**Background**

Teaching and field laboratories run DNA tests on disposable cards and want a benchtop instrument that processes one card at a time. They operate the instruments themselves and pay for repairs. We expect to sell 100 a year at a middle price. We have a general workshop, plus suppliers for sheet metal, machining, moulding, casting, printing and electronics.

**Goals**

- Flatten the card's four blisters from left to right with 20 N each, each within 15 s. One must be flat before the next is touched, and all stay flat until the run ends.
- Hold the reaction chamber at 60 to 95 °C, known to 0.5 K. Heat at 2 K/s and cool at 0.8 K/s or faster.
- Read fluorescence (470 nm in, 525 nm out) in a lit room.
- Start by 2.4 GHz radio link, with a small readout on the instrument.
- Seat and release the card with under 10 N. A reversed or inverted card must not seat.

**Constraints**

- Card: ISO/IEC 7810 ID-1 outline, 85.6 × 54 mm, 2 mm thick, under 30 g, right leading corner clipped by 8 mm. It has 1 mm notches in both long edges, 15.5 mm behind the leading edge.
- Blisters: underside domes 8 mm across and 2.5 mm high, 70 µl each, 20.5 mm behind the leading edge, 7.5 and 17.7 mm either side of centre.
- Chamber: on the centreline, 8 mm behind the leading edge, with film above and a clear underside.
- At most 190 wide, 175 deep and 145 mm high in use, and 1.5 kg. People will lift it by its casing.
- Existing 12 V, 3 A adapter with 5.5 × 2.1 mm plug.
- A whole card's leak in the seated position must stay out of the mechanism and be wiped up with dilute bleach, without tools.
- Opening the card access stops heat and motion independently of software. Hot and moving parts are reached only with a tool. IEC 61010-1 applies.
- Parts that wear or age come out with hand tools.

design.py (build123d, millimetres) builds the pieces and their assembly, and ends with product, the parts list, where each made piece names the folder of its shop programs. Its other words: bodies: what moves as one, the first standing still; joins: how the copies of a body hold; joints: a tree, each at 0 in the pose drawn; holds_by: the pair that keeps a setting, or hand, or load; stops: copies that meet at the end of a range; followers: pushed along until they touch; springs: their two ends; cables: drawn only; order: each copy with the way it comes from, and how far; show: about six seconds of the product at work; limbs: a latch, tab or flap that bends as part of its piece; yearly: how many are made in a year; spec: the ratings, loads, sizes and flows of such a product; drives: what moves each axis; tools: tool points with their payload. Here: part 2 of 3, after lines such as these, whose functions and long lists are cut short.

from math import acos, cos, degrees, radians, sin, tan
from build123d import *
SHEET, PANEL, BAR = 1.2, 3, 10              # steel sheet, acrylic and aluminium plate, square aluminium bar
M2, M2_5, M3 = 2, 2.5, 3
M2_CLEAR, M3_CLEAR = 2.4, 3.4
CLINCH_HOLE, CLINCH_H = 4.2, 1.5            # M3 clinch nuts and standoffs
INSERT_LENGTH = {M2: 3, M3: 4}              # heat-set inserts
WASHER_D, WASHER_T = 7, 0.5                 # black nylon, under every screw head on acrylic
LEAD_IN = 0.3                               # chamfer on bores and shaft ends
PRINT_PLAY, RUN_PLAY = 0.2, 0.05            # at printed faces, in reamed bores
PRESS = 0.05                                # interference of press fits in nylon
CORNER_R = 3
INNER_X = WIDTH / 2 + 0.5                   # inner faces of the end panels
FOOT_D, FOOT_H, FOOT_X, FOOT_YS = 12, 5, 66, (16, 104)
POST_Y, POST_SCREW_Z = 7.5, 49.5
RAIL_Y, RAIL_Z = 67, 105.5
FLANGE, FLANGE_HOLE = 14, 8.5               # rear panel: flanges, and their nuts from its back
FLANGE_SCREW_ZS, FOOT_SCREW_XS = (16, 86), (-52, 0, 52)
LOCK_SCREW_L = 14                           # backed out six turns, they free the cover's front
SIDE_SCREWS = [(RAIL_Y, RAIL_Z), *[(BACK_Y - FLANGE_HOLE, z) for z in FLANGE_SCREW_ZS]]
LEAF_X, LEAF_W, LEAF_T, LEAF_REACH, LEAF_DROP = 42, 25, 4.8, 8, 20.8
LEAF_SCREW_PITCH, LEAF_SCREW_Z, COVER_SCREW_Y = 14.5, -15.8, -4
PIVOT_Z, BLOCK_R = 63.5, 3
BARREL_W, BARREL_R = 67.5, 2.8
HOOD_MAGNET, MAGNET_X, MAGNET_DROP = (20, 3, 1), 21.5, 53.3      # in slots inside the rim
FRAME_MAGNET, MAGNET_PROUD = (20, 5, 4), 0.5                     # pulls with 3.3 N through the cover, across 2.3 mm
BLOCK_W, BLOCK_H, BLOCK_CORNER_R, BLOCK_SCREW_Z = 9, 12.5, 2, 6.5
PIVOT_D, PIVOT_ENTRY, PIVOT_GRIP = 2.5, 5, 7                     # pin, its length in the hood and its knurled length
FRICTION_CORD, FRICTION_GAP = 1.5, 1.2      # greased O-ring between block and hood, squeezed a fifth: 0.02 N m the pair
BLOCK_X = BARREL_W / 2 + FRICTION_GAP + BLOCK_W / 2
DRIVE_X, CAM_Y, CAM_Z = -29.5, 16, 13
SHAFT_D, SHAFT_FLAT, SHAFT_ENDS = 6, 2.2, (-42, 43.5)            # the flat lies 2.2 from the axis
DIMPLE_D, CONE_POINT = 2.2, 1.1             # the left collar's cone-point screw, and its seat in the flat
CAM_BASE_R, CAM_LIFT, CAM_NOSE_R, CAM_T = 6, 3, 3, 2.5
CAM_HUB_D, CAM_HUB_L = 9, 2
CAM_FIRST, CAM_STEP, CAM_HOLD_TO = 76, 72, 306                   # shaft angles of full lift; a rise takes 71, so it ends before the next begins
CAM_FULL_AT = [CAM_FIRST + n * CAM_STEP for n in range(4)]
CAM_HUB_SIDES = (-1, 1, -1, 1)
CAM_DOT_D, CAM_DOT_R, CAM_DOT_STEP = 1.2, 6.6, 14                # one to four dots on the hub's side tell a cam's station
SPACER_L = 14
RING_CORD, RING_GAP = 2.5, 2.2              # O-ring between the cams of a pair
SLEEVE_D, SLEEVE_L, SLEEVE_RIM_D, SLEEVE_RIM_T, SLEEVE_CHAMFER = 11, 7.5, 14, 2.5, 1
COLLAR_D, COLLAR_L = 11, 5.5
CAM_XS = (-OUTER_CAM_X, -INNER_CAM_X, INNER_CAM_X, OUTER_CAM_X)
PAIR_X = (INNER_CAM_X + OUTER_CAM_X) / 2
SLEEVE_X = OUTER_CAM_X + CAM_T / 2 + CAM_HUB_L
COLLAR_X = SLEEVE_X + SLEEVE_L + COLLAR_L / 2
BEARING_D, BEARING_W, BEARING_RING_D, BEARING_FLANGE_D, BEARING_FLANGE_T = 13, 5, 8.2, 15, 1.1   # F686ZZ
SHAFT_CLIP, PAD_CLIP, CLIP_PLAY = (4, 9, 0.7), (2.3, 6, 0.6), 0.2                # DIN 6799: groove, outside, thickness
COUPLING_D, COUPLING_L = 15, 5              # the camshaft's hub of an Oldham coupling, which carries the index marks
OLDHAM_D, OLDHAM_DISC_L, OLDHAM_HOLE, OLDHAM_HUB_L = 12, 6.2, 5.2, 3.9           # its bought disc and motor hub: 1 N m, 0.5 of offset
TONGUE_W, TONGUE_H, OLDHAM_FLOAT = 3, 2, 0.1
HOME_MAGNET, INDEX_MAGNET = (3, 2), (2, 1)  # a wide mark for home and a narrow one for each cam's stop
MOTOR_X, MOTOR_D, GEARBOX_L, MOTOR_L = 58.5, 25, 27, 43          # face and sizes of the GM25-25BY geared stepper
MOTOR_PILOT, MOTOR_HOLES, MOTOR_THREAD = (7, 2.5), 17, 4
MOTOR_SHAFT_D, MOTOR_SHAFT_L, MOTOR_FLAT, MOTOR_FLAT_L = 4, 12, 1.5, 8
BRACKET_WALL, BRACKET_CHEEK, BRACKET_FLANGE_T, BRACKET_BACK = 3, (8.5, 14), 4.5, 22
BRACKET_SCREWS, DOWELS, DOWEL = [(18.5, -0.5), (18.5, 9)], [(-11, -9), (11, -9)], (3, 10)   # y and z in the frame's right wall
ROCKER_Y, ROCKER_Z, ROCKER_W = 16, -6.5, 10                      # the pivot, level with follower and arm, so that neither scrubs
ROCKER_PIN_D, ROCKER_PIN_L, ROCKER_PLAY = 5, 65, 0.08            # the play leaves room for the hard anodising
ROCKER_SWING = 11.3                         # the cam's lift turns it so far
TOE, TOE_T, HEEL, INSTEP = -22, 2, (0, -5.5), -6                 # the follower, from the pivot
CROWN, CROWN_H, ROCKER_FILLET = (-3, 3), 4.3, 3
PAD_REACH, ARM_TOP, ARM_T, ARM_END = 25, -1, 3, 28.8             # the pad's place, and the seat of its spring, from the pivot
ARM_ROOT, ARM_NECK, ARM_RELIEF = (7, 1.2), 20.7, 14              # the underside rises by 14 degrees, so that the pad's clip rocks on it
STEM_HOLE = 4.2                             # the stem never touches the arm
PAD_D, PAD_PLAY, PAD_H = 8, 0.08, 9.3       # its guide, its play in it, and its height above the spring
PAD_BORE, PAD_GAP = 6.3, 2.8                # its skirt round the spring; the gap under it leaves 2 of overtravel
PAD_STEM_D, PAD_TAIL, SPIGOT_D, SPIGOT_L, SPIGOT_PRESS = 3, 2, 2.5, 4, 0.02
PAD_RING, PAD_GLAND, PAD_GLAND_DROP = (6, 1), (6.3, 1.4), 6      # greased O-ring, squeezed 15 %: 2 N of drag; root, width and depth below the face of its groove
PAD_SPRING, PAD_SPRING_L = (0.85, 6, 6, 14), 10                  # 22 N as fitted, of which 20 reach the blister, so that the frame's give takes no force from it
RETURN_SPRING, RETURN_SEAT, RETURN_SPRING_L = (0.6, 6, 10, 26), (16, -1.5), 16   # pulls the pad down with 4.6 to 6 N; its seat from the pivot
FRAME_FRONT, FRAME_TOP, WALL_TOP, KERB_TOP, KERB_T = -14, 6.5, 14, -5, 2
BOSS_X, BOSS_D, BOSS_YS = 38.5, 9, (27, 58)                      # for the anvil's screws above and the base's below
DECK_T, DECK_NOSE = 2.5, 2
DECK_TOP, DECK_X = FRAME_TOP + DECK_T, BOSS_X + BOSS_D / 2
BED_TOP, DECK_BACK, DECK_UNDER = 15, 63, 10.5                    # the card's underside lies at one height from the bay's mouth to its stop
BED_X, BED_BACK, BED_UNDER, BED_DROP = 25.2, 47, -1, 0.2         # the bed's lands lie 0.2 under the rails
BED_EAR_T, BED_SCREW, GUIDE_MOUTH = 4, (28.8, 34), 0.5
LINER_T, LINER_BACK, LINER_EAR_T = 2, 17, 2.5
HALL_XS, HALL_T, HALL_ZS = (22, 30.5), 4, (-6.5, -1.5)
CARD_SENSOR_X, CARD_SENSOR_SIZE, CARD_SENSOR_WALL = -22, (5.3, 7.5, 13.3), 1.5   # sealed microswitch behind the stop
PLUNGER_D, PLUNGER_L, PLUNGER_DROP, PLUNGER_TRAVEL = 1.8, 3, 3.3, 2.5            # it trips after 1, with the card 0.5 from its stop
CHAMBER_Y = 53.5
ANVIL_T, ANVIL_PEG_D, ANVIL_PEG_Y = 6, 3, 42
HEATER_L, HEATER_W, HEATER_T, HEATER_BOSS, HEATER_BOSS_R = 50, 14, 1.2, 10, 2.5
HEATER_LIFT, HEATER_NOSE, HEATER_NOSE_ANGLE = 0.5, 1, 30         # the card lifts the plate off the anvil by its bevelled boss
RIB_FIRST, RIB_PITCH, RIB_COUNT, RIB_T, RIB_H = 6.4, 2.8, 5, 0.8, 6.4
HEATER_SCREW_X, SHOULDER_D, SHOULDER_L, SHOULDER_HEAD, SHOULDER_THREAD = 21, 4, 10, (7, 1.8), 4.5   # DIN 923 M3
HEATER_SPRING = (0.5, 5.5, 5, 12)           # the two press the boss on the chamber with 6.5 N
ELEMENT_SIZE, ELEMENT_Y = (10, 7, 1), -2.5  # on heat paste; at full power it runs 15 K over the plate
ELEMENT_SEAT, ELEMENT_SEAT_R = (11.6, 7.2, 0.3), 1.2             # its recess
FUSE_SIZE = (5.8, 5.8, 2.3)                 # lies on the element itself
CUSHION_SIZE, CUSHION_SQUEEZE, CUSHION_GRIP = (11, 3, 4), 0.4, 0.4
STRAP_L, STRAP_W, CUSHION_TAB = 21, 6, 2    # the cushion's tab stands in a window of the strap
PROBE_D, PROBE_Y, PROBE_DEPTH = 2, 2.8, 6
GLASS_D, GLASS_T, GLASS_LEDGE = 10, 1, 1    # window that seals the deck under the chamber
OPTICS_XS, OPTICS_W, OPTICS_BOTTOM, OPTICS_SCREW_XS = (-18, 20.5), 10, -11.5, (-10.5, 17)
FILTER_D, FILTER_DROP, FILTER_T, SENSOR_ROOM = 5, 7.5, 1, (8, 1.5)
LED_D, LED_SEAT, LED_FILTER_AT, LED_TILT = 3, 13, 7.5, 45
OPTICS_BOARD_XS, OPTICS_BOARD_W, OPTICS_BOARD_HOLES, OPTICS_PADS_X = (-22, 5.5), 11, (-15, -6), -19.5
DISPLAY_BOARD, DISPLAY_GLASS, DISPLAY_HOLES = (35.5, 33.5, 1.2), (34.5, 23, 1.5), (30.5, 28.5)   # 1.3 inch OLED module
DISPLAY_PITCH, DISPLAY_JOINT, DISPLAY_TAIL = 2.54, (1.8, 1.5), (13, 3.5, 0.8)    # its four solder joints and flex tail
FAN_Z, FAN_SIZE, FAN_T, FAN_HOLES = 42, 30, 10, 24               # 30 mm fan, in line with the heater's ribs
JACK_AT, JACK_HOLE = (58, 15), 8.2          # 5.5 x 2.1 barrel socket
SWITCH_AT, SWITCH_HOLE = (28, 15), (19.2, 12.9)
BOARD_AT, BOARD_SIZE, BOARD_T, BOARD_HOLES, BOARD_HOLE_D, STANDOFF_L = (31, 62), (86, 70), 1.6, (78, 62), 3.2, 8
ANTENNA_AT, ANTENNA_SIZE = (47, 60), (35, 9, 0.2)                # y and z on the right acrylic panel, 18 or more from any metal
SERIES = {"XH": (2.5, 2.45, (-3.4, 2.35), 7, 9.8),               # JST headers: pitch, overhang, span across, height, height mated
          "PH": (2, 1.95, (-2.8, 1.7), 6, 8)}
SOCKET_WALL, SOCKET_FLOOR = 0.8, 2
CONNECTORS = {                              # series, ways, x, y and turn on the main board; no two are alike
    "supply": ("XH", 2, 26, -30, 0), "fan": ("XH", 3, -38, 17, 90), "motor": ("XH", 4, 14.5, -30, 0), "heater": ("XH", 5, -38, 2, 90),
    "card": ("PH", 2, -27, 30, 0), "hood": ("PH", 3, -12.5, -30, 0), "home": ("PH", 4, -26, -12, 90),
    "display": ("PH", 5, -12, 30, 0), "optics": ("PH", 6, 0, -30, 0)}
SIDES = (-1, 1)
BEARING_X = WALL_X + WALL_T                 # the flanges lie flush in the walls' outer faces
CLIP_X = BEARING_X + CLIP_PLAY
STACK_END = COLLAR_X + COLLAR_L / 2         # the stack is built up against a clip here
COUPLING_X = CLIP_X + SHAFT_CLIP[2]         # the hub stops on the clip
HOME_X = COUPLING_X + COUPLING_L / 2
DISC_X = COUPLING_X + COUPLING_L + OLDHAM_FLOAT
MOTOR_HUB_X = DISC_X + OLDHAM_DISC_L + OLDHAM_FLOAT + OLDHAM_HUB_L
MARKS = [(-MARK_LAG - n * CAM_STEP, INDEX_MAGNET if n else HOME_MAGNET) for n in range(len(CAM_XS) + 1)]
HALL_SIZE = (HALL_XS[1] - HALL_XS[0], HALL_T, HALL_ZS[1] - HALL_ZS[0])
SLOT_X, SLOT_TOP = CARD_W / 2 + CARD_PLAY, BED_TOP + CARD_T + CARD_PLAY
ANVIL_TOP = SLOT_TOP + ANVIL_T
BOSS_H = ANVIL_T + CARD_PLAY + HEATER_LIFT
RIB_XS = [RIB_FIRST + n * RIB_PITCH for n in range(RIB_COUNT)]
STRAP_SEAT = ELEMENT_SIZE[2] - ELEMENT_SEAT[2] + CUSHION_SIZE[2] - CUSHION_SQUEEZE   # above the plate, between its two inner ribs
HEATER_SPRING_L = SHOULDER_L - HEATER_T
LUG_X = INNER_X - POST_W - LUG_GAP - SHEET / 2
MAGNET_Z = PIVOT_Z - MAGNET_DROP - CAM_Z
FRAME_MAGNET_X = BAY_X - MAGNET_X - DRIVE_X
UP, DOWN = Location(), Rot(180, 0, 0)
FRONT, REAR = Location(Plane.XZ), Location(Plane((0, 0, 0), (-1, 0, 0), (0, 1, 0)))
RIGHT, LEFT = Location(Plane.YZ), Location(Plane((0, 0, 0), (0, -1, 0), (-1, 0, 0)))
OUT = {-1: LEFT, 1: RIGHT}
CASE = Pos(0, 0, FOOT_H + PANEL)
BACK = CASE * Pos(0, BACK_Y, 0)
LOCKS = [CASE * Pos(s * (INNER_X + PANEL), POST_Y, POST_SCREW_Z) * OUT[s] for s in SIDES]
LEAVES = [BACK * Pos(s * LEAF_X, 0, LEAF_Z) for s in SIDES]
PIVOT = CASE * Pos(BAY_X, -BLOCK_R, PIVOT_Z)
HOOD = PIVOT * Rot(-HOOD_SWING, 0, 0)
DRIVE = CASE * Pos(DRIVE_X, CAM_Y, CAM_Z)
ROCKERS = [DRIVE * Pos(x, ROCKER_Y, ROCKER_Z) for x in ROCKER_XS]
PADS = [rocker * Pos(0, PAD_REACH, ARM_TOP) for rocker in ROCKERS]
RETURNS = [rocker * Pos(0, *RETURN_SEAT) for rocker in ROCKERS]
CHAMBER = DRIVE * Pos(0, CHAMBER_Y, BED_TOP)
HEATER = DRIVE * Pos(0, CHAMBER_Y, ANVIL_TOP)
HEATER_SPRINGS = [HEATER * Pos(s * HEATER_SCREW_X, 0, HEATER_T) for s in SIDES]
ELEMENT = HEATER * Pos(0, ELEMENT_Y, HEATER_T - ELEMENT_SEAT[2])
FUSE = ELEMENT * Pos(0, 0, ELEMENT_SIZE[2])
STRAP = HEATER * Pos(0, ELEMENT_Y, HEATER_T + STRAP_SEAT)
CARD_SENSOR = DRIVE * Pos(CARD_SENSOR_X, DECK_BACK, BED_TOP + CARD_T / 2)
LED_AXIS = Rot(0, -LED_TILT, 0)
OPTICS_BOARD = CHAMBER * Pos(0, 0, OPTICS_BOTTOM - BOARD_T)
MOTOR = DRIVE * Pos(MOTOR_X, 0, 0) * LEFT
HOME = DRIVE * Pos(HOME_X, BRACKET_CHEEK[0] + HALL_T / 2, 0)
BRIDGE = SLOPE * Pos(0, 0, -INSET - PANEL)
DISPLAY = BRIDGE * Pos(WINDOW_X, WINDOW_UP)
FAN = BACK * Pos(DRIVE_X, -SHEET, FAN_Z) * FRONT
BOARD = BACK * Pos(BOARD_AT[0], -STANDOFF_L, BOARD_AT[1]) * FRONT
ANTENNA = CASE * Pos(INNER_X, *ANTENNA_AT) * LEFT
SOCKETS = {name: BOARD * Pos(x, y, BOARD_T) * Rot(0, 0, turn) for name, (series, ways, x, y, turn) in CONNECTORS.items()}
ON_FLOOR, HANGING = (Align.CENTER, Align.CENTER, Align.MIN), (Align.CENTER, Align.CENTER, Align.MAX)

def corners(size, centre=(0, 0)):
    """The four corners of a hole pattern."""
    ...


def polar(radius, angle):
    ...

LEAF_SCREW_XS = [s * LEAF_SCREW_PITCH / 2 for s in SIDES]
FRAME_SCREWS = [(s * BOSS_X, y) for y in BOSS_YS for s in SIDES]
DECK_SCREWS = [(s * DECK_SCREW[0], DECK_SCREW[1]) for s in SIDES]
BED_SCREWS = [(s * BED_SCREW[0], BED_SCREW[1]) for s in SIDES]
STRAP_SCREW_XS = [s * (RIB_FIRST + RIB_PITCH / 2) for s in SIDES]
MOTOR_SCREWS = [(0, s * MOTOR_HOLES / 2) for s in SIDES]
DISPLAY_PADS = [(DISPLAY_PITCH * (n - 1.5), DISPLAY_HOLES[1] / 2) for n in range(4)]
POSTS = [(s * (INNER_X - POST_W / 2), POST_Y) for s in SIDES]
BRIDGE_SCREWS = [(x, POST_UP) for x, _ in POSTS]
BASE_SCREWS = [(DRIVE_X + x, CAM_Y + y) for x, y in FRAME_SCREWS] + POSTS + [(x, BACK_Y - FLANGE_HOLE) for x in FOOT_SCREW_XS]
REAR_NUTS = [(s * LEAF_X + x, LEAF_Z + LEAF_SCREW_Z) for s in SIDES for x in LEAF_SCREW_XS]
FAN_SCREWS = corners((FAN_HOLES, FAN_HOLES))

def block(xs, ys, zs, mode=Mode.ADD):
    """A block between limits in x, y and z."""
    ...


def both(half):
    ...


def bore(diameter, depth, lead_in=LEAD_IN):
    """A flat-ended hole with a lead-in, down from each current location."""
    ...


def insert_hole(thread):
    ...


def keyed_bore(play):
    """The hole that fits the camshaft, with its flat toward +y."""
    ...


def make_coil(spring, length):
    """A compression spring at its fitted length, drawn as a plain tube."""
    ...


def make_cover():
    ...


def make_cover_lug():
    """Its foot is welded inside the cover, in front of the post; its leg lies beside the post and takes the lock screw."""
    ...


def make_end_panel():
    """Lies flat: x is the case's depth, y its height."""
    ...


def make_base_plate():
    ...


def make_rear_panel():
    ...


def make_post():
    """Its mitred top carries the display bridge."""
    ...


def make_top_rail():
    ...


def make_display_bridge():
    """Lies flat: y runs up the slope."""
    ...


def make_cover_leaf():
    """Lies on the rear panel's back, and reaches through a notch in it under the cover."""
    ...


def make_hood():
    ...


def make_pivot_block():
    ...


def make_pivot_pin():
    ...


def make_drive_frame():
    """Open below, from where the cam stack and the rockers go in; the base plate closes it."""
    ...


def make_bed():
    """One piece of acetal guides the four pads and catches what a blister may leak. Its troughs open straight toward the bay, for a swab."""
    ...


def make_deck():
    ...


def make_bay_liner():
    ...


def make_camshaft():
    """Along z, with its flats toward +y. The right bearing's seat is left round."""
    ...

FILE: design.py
def cam_dwell(station):
    """Where the dwell begins and ends, with the hub toward +z. A lobe at shaft angle 0 would point to -y, at the follower, which turns away with it."""
    return sorted(270 - CAM_HUB_SIDES[station] * (angle - ROCKER_SWING) for angle in (CAM_FULL_AT[station], CAM_HOLD_TO))


def cam_dots(station):
    return [polar(CAM_DOT_R, sum(cam_dwell(station)) / 2 + CAM_DOT_STEP * (n - station / 2)) for n in range(station + 1)]


def make_cam(station):
    """A tangent cam whose dwell holds its blister flat to the end of the run. Its track is greased."""
    first, last = cam_dwell(station)
    top, throw = CAM_BASE_R + CAM_LIFT, CAM_BASE_R + CAM_LIFT - CAM_NOSE_R
    flank = degrees(acos((CAM_BASE_R - CAM_NOSE_R) / throw))
    with BuildPart() as cam:
        with BuildSketch():
            with BuildLine():
                rise = CenterArc(polar(throw, first), CAM_NOSE_R, first - flank, flank)
                CenterArc((0, 0), top, first, last - first)
                fall = CenterArc(polar(throw, last), CAM_NOSE_R, last, flank)
                heel = CenterArc((0, 0), CAM_BASE_R, last + flank, 360 - (last - first) - 2 * flank)
                Line(fall @ 1, heel @ 0)
                Line(heel @ 1, rise @ 0)
            make_face()
        extrude(amount=CAM_T / 2, both=True)
        Cylinder(CAM_HUB_D / 2, CAM_T / 2 + CAM_HUB_L, align=ON_FLOOR)
        extrude(keyed_bore(RUN_PLAY), amount=CAM_T + CAM_HUB_L, both=True, mode=Mode.SUBTRACT)
        chamfer(cam.faces().sort_by(Axis.Z)[-1].inner_wires()[0].edges(), LEAD_IN)
        with Locations(*[dot + (0, 0, CAM_T / 2) for dot in cam_dots(station)]):
            Cone(0, CAM_DOT_D / 2, CAM_DOT_D / 2, align=HANGING, mode=Mode.SUBTRACT)
    return cam.part


def make_cam_1():
    return make_cam(0)


def make_cam_2():
    return make_cam(1)


def make_cam_3():
    return make_cam(2)


def make_cam_4():
    return make_cam(3)


def make_spacer():
    with BuildPart() as spacer:
        Cylinder(CAM_HUB_D / 2, SPACER_L)
        with Locations(Pos(0, 0, SPACER_L / 2), Pos(0, 0, -SPACER_L / 2) * DOWN):
            bore(SHAFT_D + RUN_PLAY, SPACER_L / 2)
    return spacer.part


def make_sleeve():
    with BuildPart() as sleeve:
        Cylinder(SLEEVE_D / 2, SLEEVE_L, align=ON_FLOOR)
        chamfer(sleeve.edges().sort_by(Axis.Z)[0], SLEEVE_CHAMFER)
        with Locations((0, 0, SLEEVE_L)):
            Cylinder(SLEEVE_RIM_D / 2, SLEEVE_RIM_T, align=HANGING)
        with Locations(Pos(0, 0, SLEEVE_L), DOWN):
            bore(SHAFT_D + RUN_PLAY, SLEEVE_L / 2)
    return sleeve.part


def make_collar():
    with BuildPart() as collar:
        Cylinder(COLLAR_D / 2, COLLAR_L)
        chamfer(collar.edges().filter_by(GeomType.CIRCLE), LEAD_IN)
        with Locations(Pos(0, 0, COLLAR_L / 2), Pos(0, 0, -COLLAR_L / 2) * DOWN):
            bore(SHAFT_D + RUN_PLAY, COLLAR_L / 2)
        with Locations(Pos(0, COLLAR_D / 2, 0) * REAR):
            bore(M2_5, COLLAR_D / 2, lead_in=0)
    return collar.part


def oldham_hub(diameter, length, shaft, turn):
    """A hub with its tongue on top, turned so far from the set screw, which lies toward +y."""
    with BuildPart() as hub:
        Cylinder(diameter / 2, length + TONGUE_H, align=ON_FLOOR)
        chamfer(hub.edges().filter_by(GeomType.CIRCLE), LEAD_IN)
        with Locations(DOWN, Pos(0, 0, length + TONGUE_H)):
            bore(shaft + RUN_PLAY, length)
        with PolarLocations((TONGUE_W - RUN_PLAY + diameter) / 2, 2, turn), Locations((0, 0, length)):
            Box(diameter, diameter, TONGUE_H, align=ON_FLOOR, mode=Mode.SUBTRACT)
        with Locations(Pos(0, diameter / 2, length / 2) * REAR):
            bore(M3, diameter / 2, lead_in=0)
    return hub.part


def mark_place(angle):
    """The mouth of a magnet's seat in the coupling."""
    return Rot(0, 0, angle) * Pos(COUPLING_D / 2, 0, COUPLING_L / 2) * RIGHT


def make_coupling():
    """Its tongue slides in the Oldham disc, so that the gearbox takes no side load. Its five magnets pass the home sensor."""
    with BuildPart() as coupling:
        add(oldham_hub(COUPLING_D, COUPLING_L, SHAFT_D, 90))
        for angle, (diameter, depth) in MARKS:
            with Locations(mark_place(angle)):
                bore(diameter + 2 * RUN_PLAY, depth + PRINT_PLAY, lead_in=0)
    return coupling.part


def make_motor_bracket():
    """Doweled and screwed to the frame's right wall; the motor's pilot centres in it, on the line of the bearings."""
    inner, outer = BRACKET_CHEEK
    height, wall = both(MOTOR_D / 2), MOTOR_X - BRACKET_WALL
    length, thickness, width = HALL_SIZE
    with BuildPart() as bracket:
        block((BEARING_X, MOTOR_X), both(outer), height)
        block((BEARING_X, BEARING_X + BRACKET_FLANGE_T), (outer, BRACKET_BACK), height)
        block((BEARING_X, wall), both(inner), height, Mode.SUBTRACT)
        with Locations(Pos(MOTOR_X, 0, 0) * RIGHT):
            bore(MOTOR_PILOT[0] + RUN_PLAY, BRACKET_WALL)
            with Locations(*MOTOR_SCREWS):
                bore(M3_CLEAR, BRACKET_WALL, lead_in=0)
        with Locations(*[Pos(BEARING_X, y, z) * LEFT for y, z in DOWELS]):
            bore(DOWEL[0] + RUN_PLAY, DOWEL[1] / 2 + 1)
        with Locations(*[Pos(BEARING_X, y, z) * LEFT for y, z in BRACKET_SCREWS]):
            bore(M3_CLEAR, BRACKET_FLANGE_T, lead_in=0)
        with Locations(Pos(BEARING_X, ROCKER_Y, ROCKER_Z) * LEFT):  # lets a punch through to the rockers' pin
            bore(M3_CLEAR, BRACKET_FLANGE_T, lead_in=0)
        # Pocket of the home sensor, open above for its lead
        block((BEARING_X, HOME_X + width / 2 + PRINT_PLAY), (inner, inner + thickness), (-length / 2, height[1]), Mode.SUBTRACT)
    return bracket.part


# ======== Rockers
def make_rocker():
    """Lies flat about its pivot: the follower toward -x, the arm with the seat of the pad's spring toward +x."""
    sole, under = -ROCKER_Z - CAM_BASE_R, ARM_TOP - ARM_T
    hollows = [(ARM_NECK, under + (PAD_REACH - ARM_NECK) * tan(radians(ARM_RELIEF))), (ARM_NECK, ARM_TOP), ARM_ROOT, (INSTEP, sole)]
    outline = [(TOE, sole), (TOE, sole - TOE_T), HEEL, hollows[0], (PAD_REACH, under), (ARM_END, under), (ARM_END, ARM_TOP), *hollows[1:3],
               (CROWN[1], CROWN_H), (CROWN[0], CROWN_H), hollows[3]]
    with BuildPart() as rocker:
        with BuildSketch() as side:
            Polygon(*outline, align=None)
            for corner in outline:
                fillet(side.vertices().sort_by_distance(corner)[0], ROCKER_FILLET if corner in hollows else 0.8)
        extrude(amount=ROCKER_W / 2, both=True)
        with Locations(Pos(0, 0, ROCKER_W / 2), Pos(0, 0, -ROCKER_W / 2) * DOWN):
            bore(ROCKER_PIN_D + ROCKER_PLAY, ROCKER_W / 2)
        with Locations(Pos(PAD_REACH, ARM_TOP) * REAR):
            bore(STEM_HOLE, ARM_T, lead_in=0)
        with Locations(Pos(*RETURN_SEAT) * REAR):
            Cylinder((RETURN_SPRING[1] + LEAD_IN) / 2, ARM_T, align=ON_FLOOR, mode=Mode.SUBTRACT)
    return rocker.part


def make_pad():
    """A bucket that runs straight in 12 of the bed's guide; the origin is on the rocker's arm. Its spring holds it up against the clip
    under the arm, and gives only once the blister is flat. Its O-ring stays in the guide, and wipes it on each stroke."""
    top, (root, width) = PAD_SPRING_L + PAD_H, PAD_GLAND
    with BuildPart() as pad:
        with Locations((0, 0, top)):
            Cylinder((PAD_D - PAD_PLAY) / 2, top - PAD_GAP, align=HANGING)
        chamfer(pad.edges().filter_by(GeomType.CIRCLE), LEAD_IN)
        with BuildSketch(Plane.XY.offset(top - PAD_GLAND_DROP)):
            Circle(PAD_D)
            Circle(root / 2, mode=Mode.SUBTRACT)
        extrude(amount=-width, mode=Mode.SUBTRACT)
        with Locations(DOWN):
            bore(PAD_BORE, PAD_SPRING_L, lead_in=0)
        with Locations(Pos(0, 0, PAD_SPRING_L) * DOWN):
            bore(SPIGOT_D, SPIGOT_L + 1, lead_in=0)
    return pad.part


def pad_stem_outline():
    """Radius and height from the spigot's end down to the tail; the origin is on the rocker's arm."""
    end, spigot, stem = PAD_SPRING_L + SPIGOT_L, (SPIGOT_D + SPIGOT_PRESS) / 2, PAD_STEM_D / 2
    return [(spigot - LEAD_IN, end), (spigot, end - 2 * LEAD_IN), (spigot, PAD_SPRING_L), (stem, PAD_SPRING_L), (stem, -ARM_T - PAD_TAIL)]


def make_pad_stem():
    """Pressed into the pad up to its shoulder. Through its clip the rocker pulls the pad down."""
    outline = pad_stem_outline()
    with BuildPart() as stem:
        with BuildSketch(Plane.XZ):
            Polygon((0, outline[-1][1]), *outline[::-1], (0, outline[0][1]), align=None)
            with Locations((PAD_CLIP[0] / 2, -ARM_T)):
                Rectangle(PAD_STEM_D, PAD_CLIP[2] + RUN_PLAY, align=(Align.MIN, Align.MAX), mode=Mode.SUBTRACT)
        revolve(axis=Axis.Z)
    return stem.part


def make_pad_spring():
    return make_coil(PAD_SPRING, PAD_SPRING_L)


def make_return_spring():
    return make_coil(RETURN_SPRING, RETURN_SPRING_L)


# ======== Heater, optics and boards
def make_anvil():
    """Roof of the card's slot, against which the pads press. Its origin is on the underside, over the chamber."""
    with BuildPart() as anvil:
        with BuildSketch():
            with Locations((0, LINER_BACK + PRINT_PLAY - CHAMBER_Y)):
                RectangleRounded(2 * DECK_X, DECK_BACK - LINER_BACK - PRINT_PLAY, 2, align=(Align.CENTER, Align.MIN))
            RectangleRounded(HEATER_BOSS + 2 * PRINT_PLAY, HEATER_BOSS + 2 * PRINT_PLAY, HEATER_BOSS_R + PRINT_PLAY, mode=Mode.SUBTRACT)
        extrude(amount=ANVIL_T)
        chamfer(anvil.faces().sort_by(Axis.Z)[0].edges(), LEAD_IN)
        for holes, diameter in (([(x, y - CHAMBER_Y) for x, y in FRAME_SCREWS], M3_CLEAR),
                                ([(s * BOSS_X, ANVIL_PEG_Y - CHAMBER_Y) for s in SIDES], ANVIL_PEG_D),
                                ([(s * HEATER_SCREW_X, 0) for s in SIDES], M3)):
            with Locations(*holes):
                Hole(diameter / 2, ANVIL_T)
    return anvil.part


def make_heater_plate():
    """Floats on two shoulder screws. With its clamp it has 6 J/K: it heats at 2.4 K a second, and the fan cools it at 1."""
    with BuildPart() as plate:
        Box(HEATER_L, HEATER_W, HEATER_T, align=ON_FLOOR)
        fillet(plate.edges().filter_by(Axis.Z), CORNER_R)
        with BuildSketch():
            RectangleRounded(HEATER_BOSS, HEATER_BOSS, HEATER_BOSS_R)
        extrude(amount=-BOSS_H)
        with BuildSketch(Plane.YZ):
            with Locations((-HEATER_BOSS / 2, -BOSS_H)):
                Polygon((0, 0), (HEATER_NOSE / tan(radians(HEATER_NOSE_ANGLE)), 0), (0, HEATER_NOSE), align=None)
        extrude(amount=HEATER_BOSS, both=True, mode=Mode.SUBTRACT)
        with Locations(*[(s * x, 0, HEATER_T) for x in RIB_XS for s in SIDES]):
            Box(RIB_T, HEATER_W, RIB_H, align=ON_FLOOR)
        # Seats of the strap between the two inner ribs, and the element's recess
        with Locations(*[(x, 0, HEATER_T) for x in STRAP_SCREW_XS]):
            Box(RIB_PITCH, HEATER_W, STRAP_SEAT, align=ON_FLOOR)
        with Locations((0, ELEMENT_Y, HEATER_T + STRAP_SEAT)):
            Box(STRAP_L, STRAP_W + 2 * PRINT_PLAY, RIB_H, align=ON_FLOOR, mode=Mode.SUBTRACT)
            with Locations(*[(x, 0) for x in STRAP_SCREW_XS]):
                bore(M2, HEATER_T + STRAP_SEAT, lead_in=0)
        with BuildSketch(Plane.XY.offset(HEATER_T)):
            with Locations((0, ELEMENT_Y)):
                RectangleRounded(*ELEMENT_SEAT[:2], ELEMENT_SEAT_R)
        extrude(amount=-ELEMENT_SEAT[2], mode=Mode.SUBTRACT)
        with Locations(*[(s * HEATER_SCREW_X, 0) for s in SIDES]):
            Hole(SHOULDER_D / 2 + PRINT_PLAY, HEATER_T)
        with Locations((0, PROBE_Y, HEATER_T)):
            bore(PROBE_D + 2 * RUN_PLAY, PROBE_DEPTH, lead_in=0)
    return plate.part


def make_clamp_strap():
    """Screwed down on its seats, it squeezes the cushion."""
    with BuildPart() as strap:
        with BuildSketch():
            RectangleRounded(STRAP_L, STRAP_W, 1)
            with Locations(*[(x, 0) for x in STRAP_SCREW_XS]):
                Circle(M2_CLEAR / 2, mode=Mode.SUBTRACT)
            Rectangle(CUSHION_TAB + PRINT_PLAY, CUSHION_SIZE[1] + PRINT_PLAY, mode=Mode.SUBTRACT)
        extrude(amount=SHEET)
    return strap.part


def make_clamp_cushion():
    """Lies flat: its legs stand on the element, and its notch grips the fuse. It keeps the strap from cooling the fuse."""
    width, thickness, height = CUSHION_SIZE
    with BuildPart() as cushion:
        with BuildSketch():
            Rectangle(width, height, align=(Align.CENTER, Align.MIN))
            Rectangle(CUSHION_TAB, height + SHEET, align=(Align.CENTER, Align.MIN))
            Rectangle(FUSE_SIZE[0] - CUSHION_GRIP, FUSE_SIZE[2], align=(Align.CENTER, Align.MIN), mode=Mode.SUBTRACT)
        extrude(amount=thickness / 2, both=True)
    return cushion.part


def make_heater_spring():
    return make_coil(HEATER_SPRING, HEATER_SPRING_L)

def make_optics_holder():
    """Its origin is the chamber's floor. The light sensor looks straight up from the board that shuts its bore; the LED shines in from the right."""
    with BuildPart() as holder:
        block(OPTICS_XS, both(OPTICS_W / 2), (OPTICS_BOTTOM, -DECK_T))
        with Locations(Pos(0, 0, OPTICS_BOTTOM) * DOWN):
            bore(*SENSOR_ROOM, lead_in=0)
            bore(FILTER_D + PRINT_PLAY, -OPTICS_BOTTOM - FILTER_DROP, lead_in=0)
            bore(FILTER_D - 1.5, -OPTICS_BOTTOM, lead_in=0)
        with Locations(LED_AXIS * Pos(0, 0, -LED_SEAT) * DOWN):
            Cylinder(LED_D / 2 + 0.8, OPTICS_W, align=ON_FLOOR, mode=Mode.SUBTRACT)
            bore(LED_D + PRINT_PLAY, LED_SEAT - LED_FILTER_AT, lead_in=0)
            bore(LED_D - 0.8, LED_SEAT, lead_in=0)
        with Locations(*[(x, 0, -DECK_T) for x in OPTICS_SCREW_XS], *[Pos(x, 0, OPTICS_BOTTOM) * DOWN for x in OPTICS_BOARD_HOLES]):
            insert_hole(M2)
    return holder.part


def make_optics_board():
    """Its origin is under the light sensor."""
    with BuildPart() as board:
        with BuildSketch():
            with Locations((OPTICS_BOARD_XS[0], 0)):
                RectangleRounded(OPTICS_BOARD_XS[1] - OPTICS_BOARD_XS[0], OPTICS_BOARD_W, 1, align=(Align.MIN, Align.CENTER))
            with Locations(*[(x, 0) for x in OPTICS_BOARD_HOLES]):
                Circle((M2 + PRINT_PLAY) / 2, mode=Mode.SUBTRACT)
        extrude(amount=BOARD_T)
    return board.part


def make_main_board():
    with BuildPart() as board:
        with BuildSketch():
            RectangleRounded(*BOARD_SIZE, CORNER_R)
            with Locations(*corners(BOARD_HOLES)):
                Circle(BOARD_HOLE_D / 2, mode=Mode.SUBTRACT)
        extrude(amount=BOARD_T)
    return board.part


# ======== Bought parts, to their catalogue sizes
def make_ring(outside, inside, length, align=ON_FLOOR):
    """Inserts, washers, filters and other plain round parts."""
    with BuildPart() as ring:
        Cylinder(outside / 2, length, align=align)
        if inside:
            Hole(inside / 2)
    return ring.part


def make_o_ring(inside, cord):
    with BuildPart() as ring:
        Torus((inside + cord) / 2, cord / 2)
    return ring.part


def make_brick(size):
    with BuildPart() as brick:
        Box(*size, align=ON_FLOOR)
    return brick.part


def make_pan_screw(length):
    """ISO 7045 M2."""
    with BuildPart() as screw:
        Cylinder(2, 1.6, align=ON_FLOOR)
        fillet(screw.edges().sort_by(Axis.Z)[-1], 0.9)
        with Locations((0, 0, 1.6)), PolarLocations(0, 2, angular_range=180):
            Box(2, 0.45, 0.9, align=HANGING, mode=Mode.SUBTRACT)
        Cylinder(M2 / 2, length, align=HANGING)
    return screw.part


def hex_socket(across, top, depth):
    with BuildSketch(Plane.XY.offset(top - depth)) as socket:
        RegularPolygon(across / 2, 6, major_radius=False)
    return socket.sketch


def make_button_screw(length):
    """ISO 7380 M3."""
    with BuildPart() as screw:
        with BuildSketch(Plane.XZ):
            with BuildLine():
                Polyline((1.2, 1.65), (0, 1.65), (0, -length), (M3 / 2, -length), (M3 / 2, 0), (2.85, 0), (2.85, 0.25))
                RadiusArc((2.85, 0.25), (1.2, 1.65), -3)
            make_face()
        revolve(axis=Axis.Z)
        extrude(hex_socket(2, 1.65, 1.1), amount=1.1, mode=Mode.SUBTRACT)
    return screw.part


def make_sunk_screw(length):
    """ISO 10642 M2."""
    with BuildPart() as screw:
        Cone(M2 / 2, 2.24, 1.24, align=HANGING)
        Cylinder(M2 / 2, length, align=HANGING)
        extrude(hex_socket(1.3, 0, 0.8), amount=0.8, mode=Mode.SUBTRACT)
    return screw.part


def make_set_screw(thread, length, point=0.3):
    """ISO 4026, or ISO 4027 with a cone point."""
    with BuildPart() as screw:
        Cylinder(thread / 2, length, align=HANGING)
        chamfer(screw.edges().sort_by(Axis.Z)[0], point)
        extrude(hex_socket(thread / 2, 0, 1.2), amount=1.2, mode=Mode.SUBTRACT)
    return screw.part


def make_shoulder_screw():
    """DIN 923 M3; its shoulder stands on z = 0."""
    with BuildPart() as screw:
        Cylinder(M3 / 2, SHOULDER_THREAD, align=HANGING)
        Cylinder(SHOULDER_D / 2, SHOULDER_L, align=ON_FLOOR)
        with Locations((0, 0, SHOULDER_L + SHOULDER_HEAD[1])):
            Cylinder(SHOULDER_HEAD[0] / 2, SHOULDER_HEAD[1], align=HANGING)
            Box(SHOULDER_HEAD[0], 0.8, 0.9, align=HANGING, mode=Mode.SUBTRACT)
    return screw.part


def make_dowel(diameter, length):
    """ISO 2338."""
    with BuildPart() as pin:
        Cylinder(diameter / 2, length, align=ON_FLOOR)
        chamfer(pin.edges().filter_by(GeomType.CIRCLE), LEAD_IN)
    return pin.part


def make_nut(thread, across, height):
    with BuildPart() as nut:
        extrude(hex_socket(across, 0, 0), amount=height)
        Hole(thread / 2)
    return nut.part


def make_lock_nut():
    """ISO 10511 M3."""
    with BuildPart() as nut:
        extrude(hex_socket(5.5, 0, 0), amount=2.4)
        Cylinder(2.6, 4, align=ON_FLOOR)
        fillet(nut.edges().sort_by(Axis.Z)[-1], 0.6)
        Hole(M3 / 2)
    return nut.part


def make_clinch_nut():
    with BuildPart() as nut:
        Cylinder(3.15, CLINCH_H, align=ON_FLOOR)
        Cylinder(CLINCH_HOLE / 2, 0.9, align=HANGING)
        Hole(M3 / 2)
    return nut.part


def make_e_clip(groove, outside, thickness):
    """DIN 6799, open toward +x."""
    with BuildPart() as clip:
        with BuildSketch():
            Circle(outside / 2)
            Circle(groove / 2, mode=Mode.SUBTRACT)
            Rectangle(outside, 0.84 * groove, align=(Align.MIN, Align.CENTER), mode=Mode.SUBTRACT)
        extrude(amount=thickness)
    return clip.part


def make_bearing_outer_ring():
    """With its balls and shields; the flange stands on z = 0."""
    with BuildPart() as ring:
        Cylinder(BEARING_FLANGE_D / 2, BEARING_FLANGE_T, align=ON_FLOOR)
        Cylinder(BEARING_D / 2, BEARING_W - BEARING_FLANGE_T, align=HANGING)
        chamfer(ring.edges().sort_by(Axis.Z)[0], LEAD_IN)
        Hole(BEARING_RING_D / 2 + RUN_PLAY)
    return ring.part


def make_foot():
    with BuildPart() as foot:
        Cone(FOOT_D / 2 - 1, FOOT_D / 2, FOOT_H, align=HANGING)
    return foot.part


def make_motor():
    """Gearbox and stepper in line. The shaft leaves along +z; the leads leave the block at the stepper's side."""
    with BuildPart() as motor:
        Cylinder(MOTOR_D / 2, GEARBOX_L, align=HANGING)
        with Locations((0, 0, -GEARBOX_L)):
            Cylinder(MOTOR_D / 2 - LEAD_IN, MOTOR_L - GEARBOX_L, align=HANGING)
        fillet(motor.edges().sort_by(Axis.Z)[0], 1)
        block((-MOTOR_D / 2 - 3, 0), both(4), (3 - MOTOR_L, -GEARBOX_L - 3))
        Cylinder(MOTOR_PILOT[0] / 2, MOTOR_PILOT[1], align=ON_FLOOR)
        Hole(MOTOR_SHAFT_D / 2 + RUN_PLAY, MOTOR_SHAFT_D)
        with Locations(*MOTOR_SCREWS):
            bore(M3, MOTOR_THREAD, lead_in=0)
    return motor.part


def make_motor_shaft():
    with BuildPart() as shaft:
        with Locations((0, 0, MOTOR_SHAFT_L)):
            Cylinder(MOTOR_SHAFT_D / 2, MOTOR_SHAFT_L + MOTOR_SHAFT_D - 2 * RUN_PLAY, align=HANGING)
        chamfer(shaft.edges().sort_by(Axis.Z)[-1], LEAD_IN)
        block(both(MOTOR_SHAFT_D), (MOTOR_FLAT, MOTOR_SHAFT_D), (MOTOR_SHAFT_L - MOTOR_FLAT_L, MOTOR_SHAFT_L), Mode.SUBTRACT)
    return shaft.part


def make_coupling_disc():
    """With a slot in each face, at right angles, and a hole for the shafts' ends."""
    with BuildPart() as disc:
        Cylinder(OLDHAM_D / 2, OLDHAM_DISC_L, align=ON_FLOOR)
        Hole(OLDHAM_HOLE / 2)
        Box(OLDHAM_D, TONGUE_W, TONGUE_H, align=ON_FLOOR, mode=Mode.SUBTRACT)
        with Locations((0, 0, OLDHAM_DISC_L)):
            Box(TONGUE_W, OLDHAM_D, TONGUE_H, align=HANGING, mode=Mode.SUBTRACT)
    return disc.part


def make_motor_hub():
    return oldham_hub(OLDHAM_D, OLDHAM_HUB_L, MOTOR_SHAFT_D, 0)


def make_card_sensor():
    """Stands upright. Its origin is where the plunger leaves it, toward -y."""
    width, depth, height = CARD_SENSOR_SIZE
    with BuildPart() as body:
        block(both(width / 2), (0, depth), (PLUNGER_DROP - height, PLUNGER_DROP))
        with Locations(FRONT):
            bore(PLUNGER_D + 2 * RUN_PLAY, PLUNGER_L + PLUNGER_TRAVEL, lead_in=0)
    return body.part


def make_card_plunger():
    with BuildPart() as plunger:
        Cylinder(PLUNGER_D / 2, 2 * PLUNGER_L)
        fillet(plunger.edges().sort_by(Axis.Z)[-1], 0.5)
    return plunger.part


def make_display_board():
    """With the flex tail that runs to the glass, and the joints of its soldered lead."""
    with BuildPart() as board:
        with BuildSketch():
            RectangleRounded(*DISPLAY_BOARD[:2], 1)
            with Locations(*corners(DISPLAY_HOLES)):
                Circle(M2_CLEAR / 2, mode=Mode.SUBTRACT)
        extrude(amount=-DISPLAY_BOARD[2])
        with Locations((0, -(DISPLAY_GLASS[1] + DISPLAY_TAIL[1]) / 2)):
            Box(*DISPLAY_TAIL, align=ON_FLOOR)
        with Locations(*DISPLAY_PADS):
            Cone(DISPLAY_JOINT[0] / 2, 0.3, DISPLAY_JOINT[1], align=ON_FLOOR)
    return board.part


def make_fan():
    with BuildPart() as fan:
        with BuildSketch():
            RectangleRounded(FAN_SIZE, FAN_SIZE, CORNER_R)
            Circle(FAN_SIZE / 2 - 1, mode=Mode.SUBTRACT)
            with Locations(*FAN_SCREWS):
                Circle(1.6, mode=Mode.SUBTRACT)
        extrude(amount=FAN_T)
        with Locations((0, 0, FAN_T)):
            Cylinder(7, 1.5, align=HANGING)
            with PolarLocations(0, 2, 45, angular_range=180):
                Box(FAN_SIZE - 1, 1.5, 1.5, align=HANGING)
        with Locations((0, 0, FAN_T)):
            Cylinder(1, FAN_T - 2, align=HANGING)
    return fan.part


def make_fan_rotor():
    with BuildPart() as rotor:
        Cylinder(7, FAN_T - 2.5, align=ON_FLOOR)
        with PolarLocations(10, 7), Locations(Pos(0, 0, 3.75) * Rot(40, 0, 0)):
            Box(6.4, 0.6, 7)
        with Locations((0, 0, FAN_T - 2.5)):
            bore(2 + 2 * RUN_PLAY, FAN_T - 3.9, lead_in=0)
    return rotor.part


def make_led():
    with BuildPart() as led:
        Cylinder(LED_D / 2, 5.15, align=ON_FLOOR)
        fillet(led.edges().sort_by(Axis.Z)[-1], 1.4)
        Cylinder(1.9, 1, align=ON_FLOOR)
        Box(3, 0.5, 4, align=HANGING)
    return led.part


def make_jack():
    with BuildPart() as jack:
        Cylinder(5, 2, align=ON_FLOOR)
        Cylinder(4, 8, align=HANGING)
        Cylinder(3.25, 13, align=HANGING)
        with Locations((0, 0, 2)):
            bore(5.6, 10, lead_in=0)
            Cylinder(1.05, 10, align=HANGING)
    return jack.part


def make_switch():
    with BuildPart() as switch:
        Box(21, 15, 2, align=ON_FLOOR)
        Box(19, 12.7, 11, align=HANGING)
        with Locations((0, 0, -11)), GridLocations(7, 0, 2, 1):
            Box(0.8, 4.8, 6, align=HANGING)
        with BuildSketch(Plane.XZ):
            Polygon((-8.3, 2), (8.3, 2), (8.3, 5), (-8.3, 3), align=None)
        extrude(amount=5, both=True)
    return switch.part


def make_plug(name):
    """JST XHP or PHR housing; its two ribs key it in the socket."""
    series, ways = CONNECTORS[name][:2]
    pitch, overhang, (front, back), height, mated = SERIES[series]
    row = pitch * (ways - 1)
    with BuildPart() as plug:
        block(both(row / 2 + overhang - SOCKET_WALL - 2 * RUN_PLAY), (front + SOCKET_WALL, back - SOCKET_WALL), (SOCKET_FLOOR, mated))
        with Locations((0, back - SOCKET_WALL, mated)), GridLocations(row, 0, 2, 1):
            Box(0.8, 1.4, mated - SOCKET_FLOOR - 1.5, align=HANGING)
    return plug.part


def make_socket(name):
    """JST B-XH-A or B-PH-K header."""
    series, ways = CONNECTORS[name][:2]
    pitch, overhang, (front, back), height, mated = SERIES[series]
    row, wall = pitch * (ways - 1), SOCKET_WALL + PRESS / 2
    with BuildPart() as socket:
        block(both(row / 2 + overhang), (front, back), (0, height))
        block(both(row / 2 + overhang - SOCKET_WALL), (front + wall, back - wall), (SOCKET_FLOOR, height), Mode.SUBTRACT)
        with Locations((0, back, SOCKET_FLOOR + 1)), GridLocations(row, 0, 2, 1):
            Box(1, 2, height, align=ON_FLOOR, mode=Mode.SUBTRACT)
    return socket.part


if __name__ == "__main__":
    end_panel, post, cover_leaf, cover_lug = make_end_panel(), make_post(), make_cover_leaf(), make_cover_lug()
    pivot_block, pivot_pin, sleeve, collar, rocker, pad = make_pivot_block(), make_pivot_pin(), make_sleeve(), make_collar(), make_rocker(), make_pad()
    pad_spring, return_spring, heater_spring, shoulder_screw = make_pad_spring(), make_return_spring(), make_heater_spring(), make_shoulder_screw()
    pad_stem, pad_ring, index_magnet = make_pad_stem(), make_o_ring(*PAD_RING), make_ring(INDEX_MAGNET[0], 0, INDEX_MAGNET[1])
    m2x4, m2x5, m2x6, sunk_m2x6 = make_pan_screw(4), make_pan_screw(5), make_pan_screw(6), make_sunk_screw(6)
    m3x6, m3x8, m3x14, m3x16 = (make_button_screw(length) for length in (6, 8, 14, 16))
    lock_screw, set_m3x4, lock_nut, washer = make_button_screw(LOCK_SCREW_L), make_set_screw(M3, 4), make_lock_nut(), make_ring(WASHER_D, 3.2, WASHER_T)
    insert_m2, insert_m3 = (make_ring(d + 1, d, INSERT_LENGTH[d], HANGING) for d in (M2, M3))
    clinch_nut, nut_m2, standoff = make_clinch_nut(), make_nut(M2, 4, 1.6), make_ring(CLINCH_HOLE, M3, STANDOFF_L)
    foot, hood_magnet, dowel, hall_sensor = make_foot(), make_brick(HOOD_MAGNET), make_dowel(*DOWEL), make_brick(HALL_SIZE)
    outer_ring, inner_ring = make_bearing_outer_ring(), make_ring(BEARING_RING_D, SHAFT_D, BEARING_W, HANGING)
    e_clip, pad_clip = make_e_clip(*SHAFT_CLIP), make_e_clip(*PAD_CLIP)
    cam_ring, friction_ring = make_o_ring(SHAFT_D, RING_CORD), make_o_ring(PIVOT_D, FRICTION_CORD)
    under_base = [Pos(x, y, FOOT_H) * DOWN for x, y in BASE_SCREWS]
    on_panels = [CASE * Pos(s * (INNER_X + PANEL), y, z) * OUT[s] for s in SIDES for y, z in SIDE_SCREWS]

    def on_shaft(x, side=1):
        return DRIVE * Pos(x, 0, 0) * OUT[side]

    def on_mark(angle, magnet):
        return on_shaft(COUPLING_X) * mark_place(angle) * Pos(0, 0, -magnet[1] - PRINT_PLAY)

    def on_drive(spots, z, way=UP):
        return [DRIVE * Pos(x, y, z) * way for x, y in spots]

    def on_wall(spots, x):
        return [DRIVE * Pos(x, y, z) * RIGHT for y, z in spots]

    assembly = Compound(children=[
        Pos(0, 0, FOOT_H) * make_base_plate(),  # Base plate-1
        *[Pos(s * FOOT_X, y, FOOT_H) * foot for y in FOOT_YS for s in SIDES],  # Foot
        *[place * washer for place in under_base],  # Base washer
        *[place * Pos(0, 0, WASHER_T) * m3x8 for place in under_base],  # Base screw
        *[CASE * Pos(x, 0, 0) * RIGHT * end_panel for x in (-INNER_X - PANEL, INNER_X)],  # End panel
        *[place * washer for place in on_panels + LOCKS],  # Side washer
        *[place * Pos(0, 0, WASHER_T) * m3x8 for place in on_panels],  # Side screw
        *[place * Pos(0, 0, WASHER_T) * lock_screw for place in LOCKS],  # Lock screw
        ANTENNA * make_brick(ANTENNA_SIZE),  # Antenna-1
        *[CASE * Pos(x, y, 0) * post for x, y in POSTS],  # Post
        CASE * Pos(0, RAIL_Y, RAIL_Z) * make_top_rail(),  # Top rail-1
        BRIDGE * make_display_bridge(),  # Display bridge-1
        *[BRIDGE * Pos(x, y, PANEL - 0.1) * sunk_m2x6 for x, y in BRIDGE_SCREWS],  # Bridge screw
        DISPLAY * make_display_board(),  # Display board-1
        DISPLAY * make_brick(DISPLAY_GLASS),  # Display glass-1
        *[DISPLAY * Pos(x, y, -DISPLAY_BOARD[2]) * DOWN * m2x4 for x, y in corners(DISPLAY_HOLES)],  # Display screw

        BACK * make_rear_panel(),  # Rear panel-1
        *[BACK * Pos(x, -SHEET, z) * FRONT * clinch_nut for x, z in REAR_NUTS],  # Clinch nut
        *[BACK * Pos(s * (INNER_X - SHEET), -FLANGE_HOLE, z) * OUT[-s] * clinch_nut for s in SIDES for z in FLANGE_SCREW_ZS],  # Clinch nut
        *[BACK * Pos(x, -FLANGE_HOLE, SHEET) * clinch_nut for x in FOOT_SCREW_XS],  # Clinch nut
        *[BACK * Pos(x, 0, z) * FRONT * standoff for x, z in corners(BOARD_HOLES, BOARD_AT)],  # Standoff
        BOARD * make_main_board(),  # Main board-1
        *[BOARD * Pos(x, y, BOARD_T) * m3x6 for x, y in corners(BOARD_HOLES)],  # Board screw
        SOCKETS["supply"] * make_socket("supply"),  # Supply socket-1
        SOCKETS["fan"] * make_socket("fan"),  # Fan socket-1
        SOCKETS["motor"] * make_socket("motor"),  # Motor socket-1
        SOCKETS["heater"] * make_socket("heater"),  # Heater socket-1
        SOCKETS["card"] * make_socket("card"),  # Card socket-1
        SOCKETS["hood"] * make_socket("hood"),  # Hood socket-1
        SOCKETS["home"] * make_socket("home"),  # Home socket-1
        SOCKETS["display"] * make_socket("display"),  # Display socket-1
        SOCKETS["optics"] * make_socket("optics"),  # Optics socket-1
        SOCKETS["supply"] * make_plug("supply"),  # Supply plug-1
        SOCKETS["fan"] * make_plug("fan"),  # Fan plug-1
        SOCKETS["motor"] * make_plug("motor"),  # Motor plug-1
        SOCKETS["heater"] * make_plug("heater"),  # Heater plug-1
        SOCKETS["card"] * make_plug("card"),  # Card plug-1
        SOCKETS["hood"] * make_plug("hood"),  # Hood plug-1
        SOCKETS["home"] * make_plug("home"),  # Home plug-1
        SOCKETS["display"] * make_plug("display"),  # Display plug-1
        SOCKETS["optics"] * make_plug("optics"),  # Optics plug-1
        FAN * make_fan(),  # Fan-1
        FAN * Pos(0, 0, 0.5) * make_fan_rotor(),  # Fan rotor-1
        *[FAN * Pos(x, y, -SHEET) * DOWN * m3x16 for x, y in FAN_SCREWS],  # Fan screw
        *[FAN * Pos(x, y, FAN_T) * lock_nut for x, y in FAN_SCREWS],  # Fan nut
        BACK * Pos(JACK_AT[0], 0, JACK_AT[1]) * REAR * make_jack(),  # Power socket-1
        BACK * Pos(JACK_AT[0], -SHEET, JACK_AT[1]) * FRONT * make_nut(8, 13, 4),  # Socket nut-1
        BACK * Pos(SWITCH_AT[0], 0, SWITCH_AT[1]) * REAR * make_switch(),  # Power switch-1

        *[leaf * cover_leaf for leaf in LEAVES],  # Cover leaf
        *[leaf * Pos(x, LEAF_T, LEAF_SCREW_Z) * REAR * m3x8 for leaf in LEAVES for x in LEAF_SCREW_XS],  # Leaf screw
        *[leaf * Pos(x, COVER_SCREW_Y, 0) * insert_m2 for leaf in LEAVES for x in LEAF_SCREW_XS],  # Leaf insert
        *[leaf * Pos(x, COVER_SCREW_Y, SHEET) * m2x4 for leaf in LEAVES for x in LEAF_SCREW_XS],  # Cover screw
        CASE * make_cover(),  # Cover-1
        *[CASE * Pos(s * LUG_X, SHEET, POST_SCREW_Z) * Rot(0, 90 - 90 * s, 0) * cover_lug for s in SIDES],  # Cover lug
        *[PIVOT * Pos(s * BLOCK_X, 0, 0) * pivot_block for s in SIDES],  # Pivot block
        *[PIVOT * Pos(s * BLOCK_X, 0, BLOCK_SCREW_Z) * FRONT * m2x6 for s in SIDES],  # Block screw
        *[PIVOT * Pos(s * BLOCK_X, BLOCK_R + SHEET, BLOCK_SCREW_Z) * REAR * nut_m2 for s in SIDES],  # Block nut
        *[PIVOT * Pos(s * (BLOCK_X + BLOCK_W / 2), 0, 0) * OUT[s] * pivot_pin for s in SIDES],  # Pivot pin
        *[PIVOT * Pos(s * (BARREL_W + FRICTION_GAP) / 2, 0, 0) * RIGHT * friction_ring for s in SIDES],  # Friction ring
        HOOD * make_hood(),  # Hood-1
        *[HOOD * Pos(s * MAGNET_X, (BARREL_R + HOOD_MAGNET[2] + PRINT_PLAY) / 2, -MAGNET_DROP) * FRONT * hood_magnet for s in SIDES],  # Hood magnet

        DRIVE * make_drive_frame(),  # Drive frame-1
        *[place * insert_m3 for place in on_drive(FRAME_SCREWS, WALL_TOP) + on_drive(FRAME_SCREWS, -CAM_Z, DOWN) + on_wall(BRACKET_SCREWS, BEARING_X)],  # Frame insert
        *[place * insert_m3 for place in on_drive(BED_SCREWS, BED_UNDER)],  # Frame insert
        *[place * insert_m2 for place in on_drive(DECK_SCREWS, FRAME_TOP)],  # Small insert
        *[place * dowel for place in on_wall(DOWELS, BEARING_X - DOWEL[1] / 2)],  # Dowel
        DRIVE * Pos(FRAME_MAGNET_X, FRAME_FRONT - MAGNET_PROUD, MAGNET_Z) * REAR * make_brick(FRAME_MAGNET),  # Frame magnet-1
        DRIVE * Pos(sum(HALL_XS) / 2, FRAME_FRONT + HALL_T / 2, HALL_ZS[0]) * hall_sensor,  # Hood sensor-1
        DRIVE * Pos(-BEARING_X, ROCKER_Y, ROCKER_Z) * RIGHT * make_dowel(ROCKER_PIN_D, ROCKER_PIN_L),  # Rocker pin-1
        *[place * RIGHT * rocker for place in ROCKERS],  # Rocker
        *[place * pad for place in PADS],  # Pad
        *[place * pad_stem for place in PADS],  # Pad stem
        *[place * Pos(0, 0, PAD_SPRING_L + PAD_H - PAD_GLAND_DROP - PAD_GLAND[1] / 2) * pad_ring for place in PADS],  # Pad ring
        *[place * pad_spring for place in PADS],  # Pad spring
        *[place * Pos(0, 0, -ARM_T - PAD_CLIP[2]) * Rot(0, 0, -90) * pad_clip for place in PADS],  # Pad clip
        *[place * return_spring for place in RETURNS],  # Return spring
        DRIVE * make_bed(),  # Bed-1
        *[place * m3x8 for place in on_drive(BED_SCREWS, BED_UNDER + BED_EAR_T)],  # Bed screw

        on_shaft(0) * make_camshaft(),  # Camshaft-1
        on_shaft(0) * make_spacer(),  # Spacer-1
        on_shaft(CAM_XS[0], CAM_HUB_SIDES[0]) * make_cam_1(),  # Cam 1-1
        on_shaft(CAM_XS[1], CAM_HUB_SIDES[1]) * make_cam_2(),  # Cam 2-1
        on_shaft(CAM_XS[2], CAM_HUB_SIDES[2]) * make_cam_3(),  # Cam 3-1
        on_shaft(CAM_XS[3], CAM_HUB_SIDES[3]) * make_cam_4(),  # Cam 4-1
        *[on_shaft(s * PAIR_X) * cam_ring for s in SIDES],  # Cam ring
        *[on_shaft(s * SLEEVE_X, s) * sleeve for s in SIDES],  # Sleeve
        *[on_shaft(s * COLLAR_X) * collar for s in SIDES],  # Collar
        DRIVE * Pos(-COLLAR_X, 0, SHAFT_FLAT - DIMPLE_D / 2 + M2_5 / 2 - CONE_POINT + 4) * make_set_screw(M2_5, 4, CONE_POINT),  # Cone screw-1
        DRIVE * Pos(COLLAR_X, 0, SHAFT_FLAT + 3) * make_set_screw(M2_5, 3),  # Set screw-1
        *[on_shaft(s * (BEARING_X - BEARING_FLANGE_T), s) * outer_ring for s in SIDES],  # Bearing outer ring
        *[on_shaft(s * BEARING_X, s) * inner_ring for s in SIDES],  # Bearing inner ring
        *[on_shaft(s * x, s) * Rot(0, 0, -90) * e_clip for s, x in ((-1, CLIP_X), (1, CLIP_X), (1, STACK_END))],  # E-clip
        on_shaft(COUPLING_X) * make_coupling(),  # Coupling-1
        on_shaft(DISC_X) * make_coupling_disc(),  # Coupling disc-1
        on_shaft(MOTOR_HUB_X, -1) * make_motor_hub(),  # Motor hub-1
        *[DRIVE * Pos(x, 0, flat + 4) * set_m3x4 for x, flat in ((HOME_X, SHAFT_FLAT), (MOTOR_HUB_X - OLDHAM_HUB_L / 2, MOTOR_FLAT))],  # Coupling screw
        on_mark(*MARKS[0]) * make_ring(HOME_MAGNET[0], 0, HOME_MAGNET[1]),  # Home magnet-1
        *[on_mark(*mark) * index_magnet for mark in MARKS[1:]],  # Index magnet
        DRIVE * make_motor_bracket(),  # Motor bracket-1
        *[place * m3x8 for place in on_wall(BRACKET_SCREWS, BEARING_X + BRACKET_FLANGE_T)],  # Bracket screw
        HOME * Rot(0, 90, 0) * Pos(0, 0, -HALL_SIZE[2] / 2) * hall_sensor,  # Home sensor-1
        MOTOR * make_motor(),  # Motor-1
        MOTOR * make_motor_shaft(),  # Motor shaft-1
        *[MOTOR * Pos(x, y, BRACKET_WALL) * m3x6 for x, y in MOTOR_SCREWS],  # Motor screw

        DRIVE * make_deck(),  # Deck-1
        *[place * sunk_m2x6 for place in on_drive(DECK_SCREWS, DECK_TOP - 0.1)],  # Deck screw
        CARD_SENSOR * make_card_sensor(),  # Card sensor-1
        CARD_SENSOR * FRONT * make_card_plunger(),  # Card plunger-1
        CHAMBER * make_ring(GLASS_D, 0, GLASS_T, HANGING),  # Window-1
        CHAMBER * make_optics_holder(),  # Optics holder-1
        *[CHAMBER * Pos(x, 0, -DECK_T) * insert_m2 for x in OPTICS_SCREW_XS],  # Optics insert
        *[CHAMBER * Pos(x, 0, OPTICS_BOTTOM) * DOWN * insert_m2 for x in OPTICS_BOARD_HOLES],  # Optics insert
        *[CHAMBER * Pos(x, 0, -0.1) * sunk_m2x6 for x in OPTICS_SCREW_XS],  # Optics screw
        CHAMBER * Pos(0, 0, -FILTER_DROP) * make_ring(FILTER_D, 0, FILTER_T, HANGING),  # Emission filter-1
        OPTICS_BOARD * make_optics_board(),  # Optics board-1
        *[OPTICS_BOARD * Pos(x, 0, 0) * DOWN * m2x4 for x in OPTICS_BOARD_HOLES],  # Optics board screw
        CHAMBER * LED_AXIS * Pos(0, 0, -LED_FILTER_AT) * make_ring(LED_D, 0, FILTER_T, HANGING),  # Excitation filter-1
        CHAMBER * LED_AXIS * Pos(0, 0, -LED_SEAT - 1) * make_led(),  # LED-1

        DRIVE * Pos(0, CHAMBER_Y, SLOT_TOP) * make_anvil(),  # Anvil-1
        DRIVE * make_bay_liner(),  # Bay liner-1
        *[place * m3x16 for place in on_drive(FRAME_SCREWS[:2], ANVIL_TOP + LINER_EAR_T)],  # Liner screw
        *[place * m3x14 for place in on_drive(FRAME_SCREWS[2:], ANVIL_TOP)],  # Anvil screw
        HEATER * make_heater_plate(),  # Heater plate-1
        *[place * heater_spring for place in HEATER_SPRINGS],  # Heater spring
        *[HEATER * Pos(s * HEATER_SCREW_X, 0, 0) * shoulder_screw for s in SIDES],  # Heater screw
        ELEMENT * make_brick(ELEMENT_SIZE),  # Film heater-1
        HEATER * Pos(0, PROBE_Y, HEATER_T - PROBE_DEPTH) * make_ring(PROBE_D, 0, PROBE_DEPTH),  # Thermistor-1
        FUSE * make_brick(FUSE_SIZE),  # Thermal fuse-1
        FUSE * FRONT * make_clamp_cushion(),  # Clamp cushion-1
        STRAP * make_clamp_strap(),  # Clamp strap-1
        *[STRAP * Pos(x, 0, SHEET) * m2x5 for x in STRAP_SCREW_XS],  # Clamp screw
    ])


# ======== The product
def spot(place, x=0, y=0, z=0):
    """A point of a placed piece, in the product's frame."""
    return [round(v, 2) for v in (place * Pos(x, y, z)).position]


def copies(name, first, last=None):
    """Copies 1 to first, or first to last."""
    return [f"{name}-{n}" for n in (range(first, last + 1) if last else range(1, first + 1))]


def made(folder, material, finish, **more):
    return {"folder": folder, "material": material, "finish": finish, **more}


def bought(name, finish=None, grams=None, **more):
    return {"bought": name, **({"finish": finish} if finish else {}), **({"grams": grams} if grams else {}), **more}


def thread(male, diameter, pitch, length, x=0, y=0):
    """A bought part's thread, from z = 0 down."""
    return {"male": male, "d": diameter, "pitch": pitch, "from": [x, y, 0], "to": [x, y, -length]}


def joined(pieces, to, how):
    return [[piece, to, how] for piece in pieces]


def put(pieces, way=None, travel=20):
    step = {"put": pieces if isinstance(pieces, list) else [pieces]}
    return {**step, "from": list(way), "travel": travel} if way else step
